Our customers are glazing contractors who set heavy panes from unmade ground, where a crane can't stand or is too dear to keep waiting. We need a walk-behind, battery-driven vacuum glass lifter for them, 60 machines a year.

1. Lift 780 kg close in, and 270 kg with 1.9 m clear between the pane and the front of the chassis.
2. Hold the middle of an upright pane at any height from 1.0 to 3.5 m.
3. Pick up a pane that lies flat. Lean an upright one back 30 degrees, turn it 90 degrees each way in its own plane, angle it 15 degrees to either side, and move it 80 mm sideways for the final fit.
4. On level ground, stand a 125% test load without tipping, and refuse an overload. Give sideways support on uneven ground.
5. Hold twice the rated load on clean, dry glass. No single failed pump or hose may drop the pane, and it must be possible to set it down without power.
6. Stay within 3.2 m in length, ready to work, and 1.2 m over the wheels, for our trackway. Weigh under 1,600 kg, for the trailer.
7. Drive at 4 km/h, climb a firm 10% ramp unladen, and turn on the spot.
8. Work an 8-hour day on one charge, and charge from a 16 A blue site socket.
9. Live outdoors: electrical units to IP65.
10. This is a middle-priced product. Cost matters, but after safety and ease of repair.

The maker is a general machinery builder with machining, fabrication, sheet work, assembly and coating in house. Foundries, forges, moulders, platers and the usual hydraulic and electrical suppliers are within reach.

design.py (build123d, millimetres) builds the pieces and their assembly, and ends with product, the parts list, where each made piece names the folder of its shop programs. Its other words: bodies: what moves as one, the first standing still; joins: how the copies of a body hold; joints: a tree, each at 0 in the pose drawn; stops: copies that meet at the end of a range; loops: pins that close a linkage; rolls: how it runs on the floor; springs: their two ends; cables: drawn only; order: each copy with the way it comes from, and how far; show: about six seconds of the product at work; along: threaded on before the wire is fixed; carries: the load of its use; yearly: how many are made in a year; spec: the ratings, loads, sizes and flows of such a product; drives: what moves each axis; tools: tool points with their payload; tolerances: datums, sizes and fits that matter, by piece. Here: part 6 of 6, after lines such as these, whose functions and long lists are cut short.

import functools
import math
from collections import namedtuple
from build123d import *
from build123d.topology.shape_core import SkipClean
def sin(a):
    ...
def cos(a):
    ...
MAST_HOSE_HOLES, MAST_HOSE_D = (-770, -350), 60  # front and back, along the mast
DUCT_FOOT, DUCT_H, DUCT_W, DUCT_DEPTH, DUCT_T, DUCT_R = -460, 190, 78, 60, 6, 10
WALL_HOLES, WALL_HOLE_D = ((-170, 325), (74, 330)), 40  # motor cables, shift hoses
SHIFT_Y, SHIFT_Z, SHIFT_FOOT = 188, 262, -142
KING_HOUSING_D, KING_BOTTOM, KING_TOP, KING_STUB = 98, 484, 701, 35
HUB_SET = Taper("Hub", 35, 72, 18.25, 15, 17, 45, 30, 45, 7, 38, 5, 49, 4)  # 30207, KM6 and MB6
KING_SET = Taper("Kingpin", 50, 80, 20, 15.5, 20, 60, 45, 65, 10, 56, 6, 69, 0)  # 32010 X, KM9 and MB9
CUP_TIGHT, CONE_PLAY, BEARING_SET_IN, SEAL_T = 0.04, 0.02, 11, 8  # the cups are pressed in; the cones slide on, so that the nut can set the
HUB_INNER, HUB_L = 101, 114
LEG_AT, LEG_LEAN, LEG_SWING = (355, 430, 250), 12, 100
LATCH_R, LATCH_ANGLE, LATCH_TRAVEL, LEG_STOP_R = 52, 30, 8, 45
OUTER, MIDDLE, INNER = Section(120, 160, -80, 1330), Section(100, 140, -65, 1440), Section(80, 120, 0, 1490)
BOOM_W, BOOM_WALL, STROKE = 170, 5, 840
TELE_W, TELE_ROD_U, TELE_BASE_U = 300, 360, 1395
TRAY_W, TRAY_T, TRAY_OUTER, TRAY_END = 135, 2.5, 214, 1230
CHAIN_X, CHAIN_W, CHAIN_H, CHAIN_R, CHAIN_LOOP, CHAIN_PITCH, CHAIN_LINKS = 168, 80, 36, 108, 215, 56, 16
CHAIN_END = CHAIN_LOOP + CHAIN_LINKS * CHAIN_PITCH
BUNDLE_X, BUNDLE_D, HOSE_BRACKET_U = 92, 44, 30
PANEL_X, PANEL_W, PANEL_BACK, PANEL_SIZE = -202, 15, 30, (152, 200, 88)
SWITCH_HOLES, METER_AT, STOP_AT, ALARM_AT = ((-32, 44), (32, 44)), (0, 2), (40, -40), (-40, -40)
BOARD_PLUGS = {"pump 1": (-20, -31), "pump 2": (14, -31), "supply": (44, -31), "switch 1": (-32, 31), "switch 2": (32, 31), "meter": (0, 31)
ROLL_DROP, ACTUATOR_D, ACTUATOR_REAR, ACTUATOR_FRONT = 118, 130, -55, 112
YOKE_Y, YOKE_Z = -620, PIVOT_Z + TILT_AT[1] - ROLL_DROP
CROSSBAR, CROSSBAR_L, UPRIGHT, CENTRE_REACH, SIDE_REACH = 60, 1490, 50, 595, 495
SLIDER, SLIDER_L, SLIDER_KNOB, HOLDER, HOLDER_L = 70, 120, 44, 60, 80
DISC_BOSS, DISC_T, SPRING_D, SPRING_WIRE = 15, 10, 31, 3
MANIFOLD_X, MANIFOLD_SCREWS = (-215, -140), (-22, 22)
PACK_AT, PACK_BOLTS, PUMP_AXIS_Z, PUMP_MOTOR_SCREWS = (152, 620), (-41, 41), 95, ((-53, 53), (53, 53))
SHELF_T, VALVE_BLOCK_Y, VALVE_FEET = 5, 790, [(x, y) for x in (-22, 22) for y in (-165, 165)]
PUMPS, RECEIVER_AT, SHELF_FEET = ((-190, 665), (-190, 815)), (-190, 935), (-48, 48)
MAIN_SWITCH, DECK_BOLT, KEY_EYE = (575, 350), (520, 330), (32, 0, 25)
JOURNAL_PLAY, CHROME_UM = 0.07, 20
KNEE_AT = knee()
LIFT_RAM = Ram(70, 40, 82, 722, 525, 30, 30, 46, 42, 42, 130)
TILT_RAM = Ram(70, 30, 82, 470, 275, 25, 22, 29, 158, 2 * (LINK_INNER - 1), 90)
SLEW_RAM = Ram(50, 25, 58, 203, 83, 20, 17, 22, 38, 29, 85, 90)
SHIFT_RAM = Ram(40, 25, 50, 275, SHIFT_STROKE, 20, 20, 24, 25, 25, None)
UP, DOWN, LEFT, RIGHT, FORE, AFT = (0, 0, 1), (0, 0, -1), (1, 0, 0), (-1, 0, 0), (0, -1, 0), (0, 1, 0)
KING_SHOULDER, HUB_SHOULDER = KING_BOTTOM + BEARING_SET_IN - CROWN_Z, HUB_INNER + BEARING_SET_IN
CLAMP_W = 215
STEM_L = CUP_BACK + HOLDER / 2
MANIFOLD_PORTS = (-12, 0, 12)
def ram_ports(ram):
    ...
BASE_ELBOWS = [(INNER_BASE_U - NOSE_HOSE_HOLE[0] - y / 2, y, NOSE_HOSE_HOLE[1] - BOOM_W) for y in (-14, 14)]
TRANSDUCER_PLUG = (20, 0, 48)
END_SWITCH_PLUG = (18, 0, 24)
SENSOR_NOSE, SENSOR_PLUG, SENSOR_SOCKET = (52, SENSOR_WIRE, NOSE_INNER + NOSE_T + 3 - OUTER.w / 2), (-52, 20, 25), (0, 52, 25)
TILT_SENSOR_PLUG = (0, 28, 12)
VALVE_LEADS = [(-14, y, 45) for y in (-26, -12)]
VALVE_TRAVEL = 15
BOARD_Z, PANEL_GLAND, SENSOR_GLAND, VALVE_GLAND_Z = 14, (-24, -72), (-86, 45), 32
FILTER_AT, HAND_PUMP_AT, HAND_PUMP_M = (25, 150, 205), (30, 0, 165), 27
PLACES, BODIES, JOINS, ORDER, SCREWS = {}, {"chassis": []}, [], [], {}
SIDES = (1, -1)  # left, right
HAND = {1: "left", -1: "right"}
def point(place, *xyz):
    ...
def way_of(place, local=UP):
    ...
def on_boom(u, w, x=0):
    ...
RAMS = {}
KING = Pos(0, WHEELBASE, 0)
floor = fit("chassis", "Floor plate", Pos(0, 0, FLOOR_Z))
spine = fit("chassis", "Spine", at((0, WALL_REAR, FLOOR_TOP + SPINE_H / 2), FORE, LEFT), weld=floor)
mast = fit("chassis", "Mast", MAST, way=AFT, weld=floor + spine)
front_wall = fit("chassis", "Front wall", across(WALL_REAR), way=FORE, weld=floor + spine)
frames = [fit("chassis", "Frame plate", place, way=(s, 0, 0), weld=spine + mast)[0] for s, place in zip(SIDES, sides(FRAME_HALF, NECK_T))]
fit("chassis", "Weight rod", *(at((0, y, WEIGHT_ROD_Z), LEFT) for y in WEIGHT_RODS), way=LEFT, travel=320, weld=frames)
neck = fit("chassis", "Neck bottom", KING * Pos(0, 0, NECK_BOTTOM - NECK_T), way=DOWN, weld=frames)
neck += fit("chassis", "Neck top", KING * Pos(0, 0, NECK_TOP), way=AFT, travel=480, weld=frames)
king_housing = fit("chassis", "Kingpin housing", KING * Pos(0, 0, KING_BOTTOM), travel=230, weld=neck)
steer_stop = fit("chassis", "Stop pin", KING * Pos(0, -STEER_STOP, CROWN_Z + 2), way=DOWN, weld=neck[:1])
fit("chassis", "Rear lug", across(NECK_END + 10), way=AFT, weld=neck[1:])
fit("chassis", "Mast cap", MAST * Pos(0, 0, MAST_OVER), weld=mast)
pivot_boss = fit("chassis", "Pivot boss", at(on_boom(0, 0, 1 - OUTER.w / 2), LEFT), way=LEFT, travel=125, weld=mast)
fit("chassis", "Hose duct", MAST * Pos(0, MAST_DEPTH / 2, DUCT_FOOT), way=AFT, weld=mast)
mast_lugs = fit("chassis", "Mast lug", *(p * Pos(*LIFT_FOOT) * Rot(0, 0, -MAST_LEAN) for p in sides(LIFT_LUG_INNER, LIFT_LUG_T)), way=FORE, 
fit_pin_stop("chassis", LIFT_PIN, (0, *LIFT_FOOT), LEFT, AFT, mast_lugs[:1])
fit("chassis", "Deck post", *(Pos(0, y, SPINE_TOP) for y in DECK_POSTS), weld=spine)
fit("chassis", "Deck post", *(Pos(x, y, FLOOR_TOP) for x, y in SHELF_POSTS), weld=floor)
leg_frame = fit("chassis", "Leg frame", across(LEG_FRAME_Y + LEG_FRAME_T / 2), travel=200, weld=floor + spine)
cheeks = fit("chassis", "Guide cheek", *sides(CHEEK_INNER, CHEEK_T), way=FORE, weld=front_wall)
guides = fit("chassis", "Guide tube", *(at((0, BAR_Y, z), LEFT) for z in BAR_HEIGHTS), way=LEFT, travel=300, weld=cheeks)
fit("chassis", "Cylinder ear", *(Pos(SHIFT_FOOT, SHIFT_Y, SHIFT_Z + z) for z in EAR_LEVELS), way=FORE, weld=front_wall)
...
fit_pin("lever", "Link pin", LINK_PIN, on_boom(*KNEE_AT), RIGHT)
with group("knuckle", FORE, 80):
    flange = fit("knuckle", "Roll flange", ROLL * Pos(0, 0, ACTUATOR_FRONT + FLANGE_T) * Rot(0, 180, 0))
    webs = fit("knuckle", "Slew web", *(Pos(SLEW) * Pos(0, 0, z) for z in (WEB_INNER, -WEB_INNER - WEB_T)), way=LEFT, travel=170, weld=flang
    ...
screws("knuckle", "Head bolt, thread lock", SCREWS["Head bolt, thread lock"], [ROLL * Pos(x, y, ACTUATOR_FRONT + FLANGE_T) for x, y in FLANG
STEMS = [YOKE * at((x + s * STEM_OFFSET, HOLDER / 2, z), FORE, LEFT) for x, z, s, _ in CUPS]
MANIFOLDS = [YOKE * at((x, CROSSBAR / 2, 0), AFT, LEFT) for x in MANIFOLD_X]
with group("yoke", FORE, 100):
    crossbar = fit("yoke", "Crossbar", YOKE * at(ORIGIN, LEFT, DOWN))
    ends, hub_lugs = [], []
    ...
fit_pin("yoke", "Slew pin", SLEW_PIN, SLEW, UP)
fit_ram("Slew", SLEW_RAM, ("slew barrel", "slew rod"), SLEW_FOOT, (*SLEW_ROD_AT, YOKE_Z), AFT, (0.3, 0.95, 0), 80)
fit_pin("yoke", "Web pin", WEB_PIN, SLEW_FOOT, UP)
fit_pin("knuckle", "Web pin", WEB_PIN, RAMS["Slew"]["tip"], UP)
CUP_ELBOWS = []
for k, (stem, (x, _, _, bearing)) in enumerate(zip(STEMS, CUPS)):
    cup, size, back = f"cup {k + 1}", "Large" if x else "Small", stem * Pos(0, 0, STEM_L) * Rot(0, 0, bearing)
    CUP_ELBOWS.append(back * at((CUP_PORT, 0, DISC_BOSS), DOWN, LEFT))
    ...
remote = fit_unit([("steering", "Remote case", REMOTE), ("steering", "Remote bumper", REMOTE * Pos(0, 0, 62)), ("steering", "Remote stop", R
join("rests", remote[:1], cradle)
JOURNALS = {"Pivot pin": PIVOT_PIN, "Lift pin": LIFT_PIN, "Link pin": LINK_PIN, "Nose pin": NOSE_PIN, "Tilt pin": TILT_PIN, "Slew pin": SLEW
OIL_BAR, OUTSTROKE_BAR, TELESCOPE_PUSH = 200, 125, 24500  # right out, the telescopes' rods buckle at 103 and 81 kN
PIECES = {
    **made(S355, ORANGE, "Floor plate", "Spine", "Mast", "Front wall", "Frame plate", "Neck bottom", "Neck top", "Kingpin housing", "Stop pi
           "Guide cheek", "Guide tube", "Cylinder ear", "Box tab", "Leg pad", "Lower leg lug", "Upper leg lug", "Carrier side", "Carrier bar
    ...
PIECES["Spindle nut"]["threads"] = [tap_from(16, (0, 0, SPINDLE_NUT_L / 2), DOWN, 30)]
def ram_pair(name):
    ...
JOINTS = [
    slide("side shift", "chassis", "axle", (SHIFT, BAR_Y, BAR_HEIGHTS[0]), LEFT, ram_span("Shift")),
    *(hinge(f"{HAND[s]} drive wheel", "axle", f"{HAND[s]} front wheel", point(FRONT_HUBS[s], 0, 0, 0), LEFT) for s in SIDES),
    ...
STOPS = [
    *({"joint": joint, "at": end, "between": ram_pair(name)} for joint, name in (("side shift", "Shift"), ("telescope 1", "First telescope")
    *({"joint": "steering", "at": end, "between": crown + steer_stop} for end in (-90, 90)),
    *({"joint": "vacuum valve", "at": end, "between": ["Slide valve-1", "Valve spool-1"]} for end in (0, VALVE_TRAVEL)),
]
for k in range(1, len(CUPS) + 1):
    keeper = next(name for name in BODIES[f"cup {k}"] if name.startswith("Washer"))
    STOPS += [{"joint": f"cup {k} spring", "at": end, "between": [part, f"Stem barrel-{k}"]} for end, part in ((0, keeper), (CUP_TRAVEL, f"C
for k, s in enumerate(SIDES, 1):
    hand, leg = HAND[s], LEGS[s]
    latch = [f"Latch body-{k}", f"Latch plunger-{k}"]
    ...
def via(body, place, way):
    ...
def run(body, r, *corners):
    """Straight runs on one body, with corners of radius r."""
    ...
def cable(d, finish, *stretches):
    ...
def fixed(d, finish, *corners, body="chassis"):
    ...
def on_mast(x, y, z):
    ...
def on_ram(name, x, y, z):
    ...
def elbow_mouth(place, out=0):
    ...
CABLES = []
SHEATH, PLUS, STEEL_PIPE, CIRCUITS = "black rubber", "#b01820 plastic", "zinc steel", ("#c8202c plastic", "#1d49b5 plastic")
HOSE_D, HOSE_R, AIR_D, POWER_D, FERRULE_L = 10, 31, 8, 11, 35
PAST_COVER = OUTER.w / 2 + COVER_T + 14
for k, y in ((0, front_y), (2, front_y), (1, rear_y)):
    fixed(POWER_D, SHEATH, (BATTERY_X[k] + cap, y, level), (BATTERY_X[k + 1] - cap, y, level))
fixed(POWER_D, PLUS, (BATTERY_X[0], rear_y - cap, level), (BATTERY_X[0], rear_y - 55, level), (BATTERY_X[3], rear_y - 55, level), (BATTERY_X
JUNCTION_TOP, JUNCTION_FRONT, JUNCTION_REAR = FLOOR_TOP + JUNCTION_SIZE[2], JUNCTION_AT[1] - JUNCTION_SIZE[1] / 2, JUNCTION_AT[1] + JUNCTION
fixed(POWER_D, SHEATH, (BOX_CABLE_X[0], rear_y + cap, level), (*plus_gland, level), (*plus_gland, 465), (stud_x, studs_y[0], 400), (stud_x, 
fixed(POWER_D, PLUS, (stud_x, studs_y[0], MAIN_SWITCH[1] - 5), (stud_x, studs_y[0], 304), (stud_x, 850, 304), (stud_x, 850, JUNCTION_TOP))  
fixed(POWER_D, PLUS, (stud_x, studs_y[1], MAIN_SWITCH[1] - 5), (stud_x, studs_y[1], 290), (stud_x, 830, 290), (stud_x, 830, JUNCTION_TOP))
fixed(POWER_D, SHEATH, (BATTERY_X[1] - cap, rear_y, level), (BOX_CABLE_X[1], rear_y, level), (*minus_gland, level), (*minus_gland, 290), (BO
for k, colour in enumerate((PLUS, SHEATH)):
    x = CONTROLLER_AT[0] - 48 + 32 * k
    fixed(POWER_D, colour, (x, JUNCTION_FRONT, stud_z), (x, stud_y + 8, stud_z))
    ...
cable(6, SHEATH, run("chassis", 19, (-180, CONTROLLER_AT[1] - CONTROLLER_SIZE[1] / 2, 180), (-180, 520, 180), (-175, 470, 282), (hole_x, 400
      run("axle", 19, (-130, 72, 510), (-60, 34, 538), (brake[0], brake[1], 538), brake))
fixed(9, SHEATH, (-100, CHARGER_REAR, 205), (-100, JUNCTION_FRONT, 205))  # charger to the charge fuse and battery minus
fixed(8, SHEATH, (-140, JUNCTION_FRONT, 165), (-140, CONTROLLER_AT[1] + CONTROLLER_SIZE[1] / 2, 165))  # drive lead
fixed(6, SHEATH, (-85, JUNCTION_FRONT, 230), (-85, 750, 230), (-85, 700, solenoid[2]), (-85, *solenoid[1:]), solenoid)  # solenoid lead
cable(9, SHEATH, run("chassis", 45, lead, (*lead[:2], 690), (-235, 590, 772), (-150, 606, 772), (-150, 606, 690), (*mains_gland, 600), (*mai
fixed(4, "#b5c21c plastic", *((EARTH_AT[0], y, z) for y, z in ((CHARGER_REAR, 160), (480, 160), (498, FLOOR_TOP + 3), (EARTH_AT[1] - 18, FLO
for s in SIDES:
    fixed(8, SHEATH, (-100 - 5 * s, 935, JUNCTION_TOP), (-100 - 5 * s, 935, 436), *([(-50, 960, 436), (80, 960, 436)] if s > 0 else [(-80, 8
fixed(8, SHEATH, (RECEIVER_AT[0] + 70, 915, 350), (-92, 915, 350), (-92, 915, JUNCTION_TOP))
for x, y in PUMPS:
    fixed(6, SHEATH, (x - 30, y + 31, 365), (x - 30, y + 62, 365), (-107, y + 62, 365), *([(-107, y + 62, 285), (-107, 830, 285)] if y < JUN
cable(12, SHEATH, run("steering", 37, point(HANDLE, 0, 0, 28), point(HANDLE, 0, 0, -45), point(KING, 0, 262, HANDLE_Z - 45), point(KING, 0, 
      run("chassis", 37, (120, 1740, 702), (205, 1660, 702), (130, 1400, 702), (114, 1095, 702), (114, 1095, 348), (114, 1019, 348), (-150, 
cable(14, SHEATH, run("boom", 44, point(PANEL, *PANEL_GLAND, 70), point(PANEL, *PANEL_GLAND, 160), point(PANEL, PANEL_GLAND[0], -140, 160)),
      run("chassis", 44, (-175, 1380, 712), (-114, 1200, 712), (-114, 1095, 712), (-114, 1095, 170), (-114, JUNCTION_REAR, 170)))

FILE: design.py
for plug, target, depth in (("alarm", ALARM_AT, 40), ("meter", METER_AT, 36), ("switch 1", Vector(SWITCH_HOLES[0]) - Vector(0, 9), 30), ("switch 2", Vector(SWITCH_HOLES[1]) - Vector(0, 9), 30)):
    cable(3, SHEATH, via("boom", point(BOARD, *BOARD_PLUGS[plug], 1.6), AFT), via("boom", point(FASCIA, *tuple(target)[:2], -depth), AFT))
for k, plug in enumerate(("pump 1", "pump 2", "supply")):
    cable(4, SHEATH, via("boom", point(BOARD, *BOARD_PLUGS[plug], 1.6), AFT), via("boom", point(PANEL, PANEL_GLAND[0] + 4 * (k - 1), PANEL_GLAND[1], 70), AFT))
cable(4, SHEATH, run("boom", 13, point(FASCIA, STOP_AT[0], STOP_AT[1] - 19, -40), point(PANEL, STOP_AT[0], PANEL_GLAND[1] - 4, 50), point(PANEL, PANEL_GLAND[0], PANEL_GLAND[1] - 4, 50), point(PANEL, PANEL_GLAND[0], PANEL_GLAND[1] - 4, 70)))
fixed(3, SHEATH, point(INLET_PLACE, 0, -48, 2), point(INLET_PLACE, 0, -110, 2), point(SWITCH, KEY_EYE[0], 60, KEY_EYE[2]), point(SWITCH, *KEY_EYE))
strap = run("steering", 90, *(point(KING, x, y, z) for x, y, z in ((110, 290, 1130), (155, 305, 1060), (175, 335, 700), (0, 350, 640), (-175, 335, 700), (-155, 305, 1060), (-110, 290, 1130))))
cable(8, SHEATH, strap)
cable(18, SHEATH, strap[4:-4])  # its pad

# The load limiter's sensors
cable(1, "stainless steel", via("boom", point(SENSOR, *SENSOR_NOSE), FORE), via("inner section", point(EYELET, 0, -18, 3), FORE))
fixed(5, SHEATH, point(SENSOR, *SENSOR_PLUG), point(SENSOR, -250, *SENSOR_PLUG[1:]), point(PANEL, -107, 130, SENSOR_GLAND[1]), point(PANEL, -107, *SENSOR_GLAND),
      point(PANEL, PANEL_GLAND[0], *SENSOR_GLAND), point(PANEL, PANEL_GLAND[0], PANEL_GLAND[1] - 6, 70), body="boom")

for k, place in enumerate(LIFT_SENSORS):
    lead = run("lift barrel", 19, point(place, *TRANSDUCER_PLUG), point(place, 50, 0, TRANSDUCER_PLUG[2]), on_ram("Lift", LIFT_RAM.valve + 50, 0, 115 + 6 * k), on_ram("Lift", LIFT_RAM.valve + 20, 0, 125 + 6 * k))
    service_loop = via("chassis", (-120, 935, 572 - 7 * k), (-0.4, 0.7, -0.6))  # the barrel takes it up as the boom rises
    cable(5, SHEATH, lead, service_loop, run("chassis", 19, *((6 * k - 96, y, z) for y, z in ((1088, 530), (1088, 225), (JUNCTION_REAR, 225)))))
cable(5, SHEATH, run("lift barrel", 19, point(LIFT_END, *END_SWITCH_PLUG), point(LIFT_END, 80, 0, END_SWITCH_PLUG[2]), point(LIFT_END, 120, 0, 45)),
      run("chassis", 19, *((-102, y, z) for y, z in ((1087, 530), (1087, 225), (JUNCTION_REAR, 225)))))

# Oil: pump to valves, side shift and lift
# The valves meter at most, in l/min: lift 5; first telescope 3.2 out and 4 in, second 5 and 1.8; tilt 2.8 out and 2.3 in; slew 0.75 and 0.55; side shift 0.75 and 0.45; rotation 0.6. The remote's slow speed is a quarter of that.
BLOCK_FRONT, BLOCK_REAR = VALVE_BLOCK_Y - 148, VALVE_BLOCK_Y + 148
fixed(HOSE_D, SHEATH, point(PACK, -22, 0, 165), (PACK_AT[0] - 22, PACK_AT[1], 355), (110, 694, 355), (40, 694, 355))
fixed(HOSE_D, SHEATH, (40, PACK_AT[1] + FILTER_AT[1], 370), point(PACK, FILTER_AT[0] - 38, FILTER_AT[1], 234))
for k, s in enumerate(SIDES):
    (x, z), port = WALL_HOLES[1], on_ram("Shift", ram_ports(SHIFT_RAM)[1 - k], 0, SHIFT_RAM.tube / 2 + 9)
    fixed(HOSE_D, SHEATH, (25 + 6 * s, BLOCK_FRONT, 352), (25 + 6 * s, 410, 352), (x + 6 * s, 300, z), (x + 6 * s, 90, z), *([(port[0], 90, z)] if k else []), (port[0], 90, SHIFT_Z), port)
    cable(HOSE_D, SHEATH, run("chassis", HOSE_R, (s * 40, 915, 370), (s * 82, 915, 370), (s * 82, 1095, 380), (s * 82, 1095, 520)),
          run("lift barrel", HOSE_R, *(on_ram("Lift", LIFT_RAM.valve, -s * y, z) for y, z in ((100, 110), (85, 57), (28, 57)))))


def up_the_mast(column, row):
    """From the valve block, round the deck post, through the mast, and out of the duct to the end of its ferrule."""
    x, z = (22.5 * row, 368) if column == 0 else (math.copysign(6 + 11 * abs(column), column), 351.5 + 5.5 * row)
    across_, offset, (low, high) = 10.5 * column, 5.3 * row, MAST_HOSE_HOLES
    return run("chassis", HOSE_R, (x, BLOCK_REAR, z), (x, 975, z), (x, 1025, z + 30), on_mast(across_, -112, low + offset), on_mast(across_, -offset, low + offset),
               on_mast(across_, -offset, high + offset), on_mast(across_, 110 - offset, high + offset), on_mast(across_, 110 - offset, DUCT_FOOT + DUCT_H + FERRULE_L))


def ferrule(d, body, end, way):
    """The crimped steel sleeve on a hose of diameter d, back from this end."""
    cable(d + 0.4, STEEL_PIPE, via(body, Vector(end) - Vector(way) * FERRULE_L, way), via(body, end, way))


def round_the_pivot(x, column=0, row=0):
    dx, offset = 10.5 * column, 5.3 * row
    return via("chassis", (0.55 * x + dx, 1490 - offset, 1030 + offset), (0, 0.7, 1)) + run("boom", 140, on_boom(-135, CLAMP_W - 15 - offset, x + dx), on_boom(-85, CLAMP_W - offset, x + dx), on_boom(40, CLAMP_W - offset, x + dx))


def into_the_chain(lane, row, x, w, *before):
    """Along the boom, back into the chain's fixed end, round its bend and out of its moving end."""
    slot, low, apex, r = CHAIN_X + 12 * (lane - 2), TRAY_W + CHAIN_H / 2 + 5.2 * row, 1294 - 11 * lane, CHAIN_R - 5.2 * row
    return (run("boom", HOSE_R, *before, on_boom(apex, w, max(x, PAST_COVER) if w < BOOM_W + OUTER.h / 2 else x), on_boom(apex, low, slot), on_boom(CHAIN_END + CHAIN_PITCH, low, slot))
            + [via("middle section", on_boom(CHAIN_LOOP - r * sin(a), low + r - r * cos(a), slot), (0, cos(a), sin(a)))[0] for a in (0, 90, 180)]), slot, low + 2 * r


def down_the_nose(slot, w, x, row, *rest):
    return run("inner section", HOSE_R, on_boom(CHAIN_END + 14, w, slot), on_boom(1250, w, slot), on_boom(1420, 330 - 6 * row, x), *rest)


# The tilt sensor's lead: from the boom sensor, over the boom and through the chain to the head
beside, above = PAST_COVER + 4, BOOM_W + OUTER.h / 2 + 5
chain, slot, top = into_the_chain(1.5, 2.1, beside, above, point(SENSOR, *SENSOR_SOCKET), point(SENSOR, 0, 135, SENSOR_SOCKET[2]), point(SENSOR, -100, 135, SENSOR_SOCKET[2]), on_boom(220, above + 25, beside), on_boom(330, above, beside))
service_loop = via("head", point(TILT_SENSOR, 25, 175, 90), (-1, -0.7, 0))  # the head takes it up as it tilts forward
cable(5, SHEATH, chain, down_the_nose(slot, top, 102, 0, on_boom(1580, 345, 102), on_boom(1660, 350, 165)), service_loop, via("head", point(TILT_SENSOR, 0, 90, 20), DOWN), via("head", point(TILT_SENSOR, *TILT_SENSOR_PLUG), DOWN))

SLEW_LOOP = (("inner section", (230, -340, 1300), (1, -0.2, -0.1)), ("head", (385, -430, 1130), (0, -0.3, -1)), ("knuckle", (308, -495, 1012), (-1, -0.4, 0)), ("slew barrel", (235, -516, 1090), UP))
for row in (-1, 1):
    cable(HOSE_D, SHEATH, up_the_mast(-2, row), round_the_pivot(-88, 0, row), via("boom", on_boom(200, CLAMP_W - 12 * row, -70), FORE))
    low, high, turn, end = CLAMP_W - 12 * row, TELE_W + 66 + 6 * row, 985 + 12 * row, TELE_ROD_U - 7 * row
    fixed(HOSE_D, STEEL_PIPE, *(on_boom(u, w, -70) for u, w in ((200, low), (turn, low), (turn, high), (end, high))), on_boom(end, high, -5), on_boom(end, TELE_W + 23, -5), body="boom")
    for column, use in enumerate(("slew", "rotation", "tilt", "telescope 2"), -1):
        x, w = (OUTER.w / 2 + 30 + 20 * column, CLAMP_W - 12 * row) if column < 2 else (121, TRAY_W + 11.5 - 5.5 * row)
        start, end = on_boom(240, w, x), on_boom(1150, w, x)
        rise = up_the_mast(column, row) + round_the_pivot(BUNDLE_X, column - 0.5, row)
        chain, slot, top = into_the_chain(column + 2, row, x, w, end)
        if use == "tilt":
            last = run("inner section", HOSE_R, on_boom(CHAIN_END + 14, top, slot), on_boom(1260 + 6 * row, top, slot), on_boom(1280 + 6 * row, 470, 150), on_boom(1200, 500 + 6 * row, 125)) + via("tilt barrel", on_ram("Tilt", TILT_RAM.valve + 15 * row, 28, TILT_RAM.tube / 2 + 16), RIGHT)
        elif use == "telescope 2":
            along, aside, above = BASE_ELBOWS[row < 0]
            mouth = on_ram("Second telescope", along, aside - 14, above)
            last = down_the_nose(slot, top, 150, row, (150, *mouth[1:]), mouth)
        elif use == "rotation":
            service_loop = via("head", point(ROLL, 175, -60, -14 * row), (-0.3, -0.3, -1))  # the head takes it up as it tilts back
            last = down_the_nose(slot, top, 112, row, on_boom(1620, 190 - 7 * row, 112), on_boom(1680, 130 - 9 * row, 112)) + service_loop + via("head", point(ROLL, 28, -ACTUATOR_D / 2 - 14, 20 - 14 * row), RIGHT)
        else:
            last = (down_the_nose(slot, top, 126, row, on_boom(1660, 150 - 6 * row, 126), on_boom(1690, 130 - 6 * row, 170)) + [via(body, Vector(p) + Vector(0, 5.3 * row, 0), way)[0] for body, p, way in SLEW_LOOP]
                    + via("slew barrel", on_ram("Slew", SLEW_RAM.valve + 15 * row, 0, SLEW_RAM.tube / 2 + 48), UP))
        if column < 2:
            cable(HOSE_D, SHEATH, rise, via("boom", start, FORE))
            cable(HOSE_D, STEEL_PIPE, via("boom", start, FORE), via("boom", end, FORE))
            cable(HOSE_D, SHEATH, chain, last)
        else:
            cable(HOSE_D, SHEATH, rise, via("boom", start, FORE), chain, last)
    for column in range(-2, 3):
        ferrule(HOSE_D, *up_the_mast(column, row)[-1])
for d, x in ((BUNDLE_D, BUNDLE_X), (32, -88)):  # sleeves
    cable(d, SHEATH, round_the_pivot(x))
cable(22, SHEATH, *(via(*spot) for spot in SLEW_LOOP))

# Vacuum: each circuit runs from its pump through its chamber and the slide valve to three cups
MANIFOLD_Y = YOKE_Y + CROSSBAR / 2 + 10
CUP_HOSES = (  # cup, circuit, port of the manifold, above or below, and the way from there
    (0, 0, 0, -1, ((-227, MANIFOLD_Y, 1120), (-310, -675, 1110), (-385, -680, 1175))),
    (3, 0, 1, -1, ((-215, MANIFOLD_Y, 1125), (120, -560, 1130), (330, -560, 985), (630, -600, 1020))),
    (5, 0, 2, -1, ((-203, MANIFOLD_Y, 1145), (-150, -680, 1145))),
    (2, 1, 0, -1, ((-152, MANIFOLD_Y, 1165), (-205, -540, 1150), (-280, -540, 1220), (-295, -560, 1305), (-330, -666, 1290), (-590, -675, 1290))),
    (1, 1, 1, -1, ((-140, MANIFOLD_Y, 1138), (250, -545, 1115), (395, -490, 1170), (400, -560, 1400), (310, -590, 1420))),
    (4, 1, 2, -1, ((-128, MANIFOLD_Y, 1150), (60, MANIFOLD_Y, 1150), (60, MANIFOLD_Y, 1375), (30, -690, 1375), (-105, -695, 1375))),
)
for cup, circuit, port, up, way in CUP_HOSES:
    spots = run("yoke", 28, (MANIFOLD_X[circuit] + MANIFOLD_PORTS[port], MANIFOLD_Y, YOKE_Z + 22 * up), *way, elbow_mouth(CUP_ELBOWS[cup], 50), elbow_mouth(CUP_ELBOWS[cup]))
    cable(AIR_D, CIRCUITS[circuit], spots[:-3], [[f"cup {cup + 1}", *spot[1:]] for spot in spots[-3:]])
for k, (colour, s, (x, y)) in enumerate(zip(CIRCUITS, (-1, 1), PUMPS)):
    front, back = CHAMBER_ELBOWS[s, -1], CHAMBER_ELBOWS[s, 1]
    fixed(AIR_D, colour, (x + 29, y, SHELF_TOP + 103), (x - 12 + 12 * k, y, SHELF_TOP + 103), (x - 12 + 12 * k, 1040, 440 + 30 * k), *([(40, 1060, 470)] if k else []), (s * 97, 1095, 440 + 22 * k), (s * 97, 1095, 660), elbow_mouth(front, 80), elbow_mouth(front))
    ferrule(AIR_D + 4, "chassis", elbow_mouth(back, FERRULE_L), way_of(back, LEFT))
    cable(AIR_D, colour, run("chassis", 26, elbow_mouth(back), elbow_mouth(back, 50), (s * 5, 1440, 990), (s * 5, 1500, 1050)),
          run("boom", 26, on_boom(-125, 170, s * 5), on_boom(-120, 215, s * 5), point(VALVE, s * 18, 105, 16), point(VALVE, s * 18, 50, 16)))
    cable(4, colour, run("boom", 13, point(VALVE, -30, -10 + 14 * k, 16), point(VALVE, -114, -10 + 14 * k, 16), point(PANEL, -88 - 4 * k, 40, 45), point(PANEL, -92, -60 - 14 * k, 45), point(PANEL, -52, -60 - 14 * k, 45),
                         point(PANEL, 18 * s, -30, 35), point(FASCIA, SWITCH_HOLES[k][0], SWITCH_HOLES[k][1], -56), point(FASCIA, *SWITCH_HOLES[k], -40)))
    plug, lane = BOARD_PLUGS[f"valve {k + 1}"], -98 - 6 * k
    cable(4, SHEATH, run("boom", 13, point(VALVE, *VALVE_LEADS[k]), point(VALVE, PANEL_X - lane, *VALVE_LEADS[k][1:]), point(PANEL, lane, 130, VALVE_GLAND_Z - 6 * (1 - k)), point(PANEL, lane, -60 - 14 * k, VALVE_GLAND_Z),
                         point(PANEL, plug[0], -60 - 14 * k, VALVE_GLAND_Z), point(BOARD, *plug, 22), point(BOARD, *plug, 1.6)))
    edge, level = 70 + 4.5 * s, BOOM_W + OUTER.h / 2 + 5
    chain, slot, top = into_the_chain(0, s, edge, level, point(VALVE, s * 18, -50, 16), on_boom(200, level + 11, s * 18), on_boom(265, level, edge))
    cable(AIR_D, colour, chain, down_the_nose(slot, top, 170 + 9 * k, s, on_boom(1480, 60 + 9 * k, 170 + 9 * k), on_boom(1520, 55 + 9 * k, -105 + 9 * k), on_boom(1610, -70, -108 + 9 * k)),
          via("head", (-72 + 9 * k, -360 + 12 * k, 785), (0.5, -1, 0)), run("yoke", 26, (-40 + 9 * k, -470, 1020), (-50 + 9 * k, -480, 1090), (MANIFOLD_X[k], -480, 1150), (MANIFOLD_X[k], -490, YOKE_Z), point(MANIFOLDS[k], 0, 0, 38)))
cable(22, SHEATH, via("chassis", (0, 1500, 1050), (0, 1, 1)), via("boom", on_boom(-125, 170), (0, -5, 45)))


# Air is drawn from the face of a large and of a small cup to its hose, and through each chamber
VACUUM_WAYS = [(point(CUP_ELBOWS[k], 0, 0, -DISC_T - 2), elbow_mouth(CUP_ELBOWS[k], -3)) for k in (0, 4)] + [[elbow_mouth(CHAMBER_ELBOWS[s, end], -3) for end in (1, -1)] for s in SIDES]

product = {
    "name": "Outdoor glazing robot 780: self-propelled vacuum glass lifter",
    "yearly": 60,
    "pieces": PIECES,
    "bodies": BODIES,
    "joins": JOINS,
    "joints": JOINTS,
    "stops": STOPS,

    "loops": [{"between": list(bodies), "at": list(centre), "axis": list(axis)} for *bodies, centre, axis in (
        ("lift rod", "boom", RAMS["Lift"]["tip"], LEFT), ("link", "lever", on_boom(*KNEE_AT), LEFT), ("tilt rod", "lever", on_boom(*KNEE_AT), LEFT), ("slew rod", "knuckle", RAMS["Slew"]["tip"], UP))],
    "springs": [{"copy": f"Cup spring-{k + 1}", "from": ["yoke", point(stem, 0, 0, HOLDER)], "to": [f"cup {k + 1}", point(stem, 0, 0, STEM_L)]} for k, stem in enumerate(STEMS)],
    "rolls": {"along": list(FORE), "wheels": [[f"{HAND[s]} {joint}", f"{tyre_}-{k}"] for joint, tyre_ in (("drive wheel", "Front tyre"), ("rear wheel", "Rear tyre")) for k, s in enumerate(SIDES, 1)]},
    # Peak: the cylinder at its relief pressure, in the way that it lifts, on its lever as drawn. Rated: four fifths of it. The load-holding valves are the brakes.
    # The first telescope draws in with 31 kN and the second with 14; dry and dusty, their pads ask 14 and 9.5 at the most.
    # The tilt's figures hold at its shortest lever, fully forward; upright it gives 9100. The wheels' top speed is the high range, with the motor's field weakened; full torque is had up to 225.
    # The levers of lift and slew shrink toward one end of their ranges (23700 and 2400 at the least), and one motor, at most on the controller's 200 A, drives both wheels through the differential
    "drives": [
        *({"joint": f"{HAND[s]} drive wheel", "by": ["Transaxle-1", f"Half shaft-{k}"], "rated": 230, "peak": 435, "speed": 360, "brake": True} for k, s in enumerate(SIDES, 1)),
        {"joint": "side shift", "by": ram_pair("Shift"), "rated": 12000, "peak": 15000, "speed": 10, "brake": True},
        {"joint": "lift", "by": ram_pair("Lift"), "rated": 30000, "peak": 37500, "speed": 2.5, "brake": True},
        *({"joint": f"telescope {k}", "by": ram_pair(f"{name} telescope"), "rated": 0.8 * TELESCOPE_PUSH, "peak": TELESCOPE_PUSH, "speed": 42, "brake": True} for k, name in ((1, "First"), (2, "Second"))),
        {"joint": "tilt", "by": ram_pair("Tilt"), "rated": 2880, "peak": 3600, "speed": 5, "brake": True},
        {"joint": "rotation", "by": ["Rotary actuator-1", "Actuator shaft-1"], "rated": 1300, "peak": 1600, "speed": 6, "brake": True},
        {"joint": "slew", "by": ram_pair("Slew"), "rated": 2800, "peak": 3500, "speed": 3, "brake": True},
    ],
    "tools": [{"on": "Hub cross-1", "at": [0, YOKE_Y - CROSSBAR / 2 - 5, YOKE_Z], "payload_kg": 780}],  # the pane hangs on the cups, 80 further out, and the limiter allows 270 kg with the boom out
    "carries": [{"on": [f"{size} cup pad-{k + 1}" for size, count in (("Large", 4), ("Small", 2)) for k in range(count)], "newtons": 7650}],
    "cables": CABLES,
    "order": ORDER,
    "show": [
        {"move": {"left latch": LATCH_TRAVEL, "right latch": LATCH_TRAVEL, "vacuum valve": VALVE_TRAVEL}, "seconds": 0.4},
        {"move": {"left leg": LEG_SWING, "right leg": LEG_SWING, "roll": 500}, "seconds": 1.2},
        {"move": {"left latch": 0, "right latch": 0, "vacuum valve": 0}, "seconds": 0.4},  # pushed in, the valve gives suction
        {"move": {"lift": 12, "tilt": -12, "telescope 1": STROKE, "steering": 40}, "seconds": 1.3},
        {"move": {"lift": 48, "tilt": -48, "telescope 2": STROKE, "rotation": 90}, "seconds": 1.5},
        {"move": {"slew": 15, "side shift": -60, "tilt": 10}, "seconds": 1.2},
    ],
    "tolerances": {
        **{name: {"general": "ISO 2768-mK", "features": [{"at": [(taper.od - CUP_TIGHT) / 2, 0, z], "size": "H7", "ra": 1.6} for z in (BEARING_SET_IN + 10, length - BEARING_SET_IN - 10)]}
           for name, taper, length in (("Kingpin housing", KING_SET, KING_TOP - KING_BOTTOM), ("Rear hub", HUB_SET, HUB_L))},
        **{name: {"general": "ISO 2768-mK", "features": [{"at": [(taper.bore - CONE_PLAY) / 2, 0, z], "size": "h6", "ra": 0.8} for z in seats]}
           for name, taper, seats in (("Kingpin", KING_SET, [KING_SHOULDER + 8]), ("Rear axle", HUB_SET, [s * (HUB_SHOULDER + 8) for s in SIDES]))},
        **{name: {"general": "ISO 2768-mK", "features": [{"at": [(d - JOURNAL_PLAY) / 2, 0, -grip / 2], "size": "js6", "ra": 0.4}]} for name, (d, grip) in JOURNALS.items()},
    },
    # The watts are the mean draw of a working day, an estimate. Air is drawn at 0.6 to 0.7 bar under the atmosphere; a flow's bar is the pumps' most, as a plain number
    # IP65 is that of the electric units: the bay itself is open and drains, and the mains inlet is IP66/67
    "spec": {"grams": 1440000, "volts": 24, "watts": 700, "ip": 65, "run_hours": 8, "use": "vehicle, outdoor",
             "flows": [{"of": "air", "bar": 0.8, "in": list(inlet), "out": list(outlet), "bore": 5} for inlet, outlet in VACUUM_WAYS]},
}
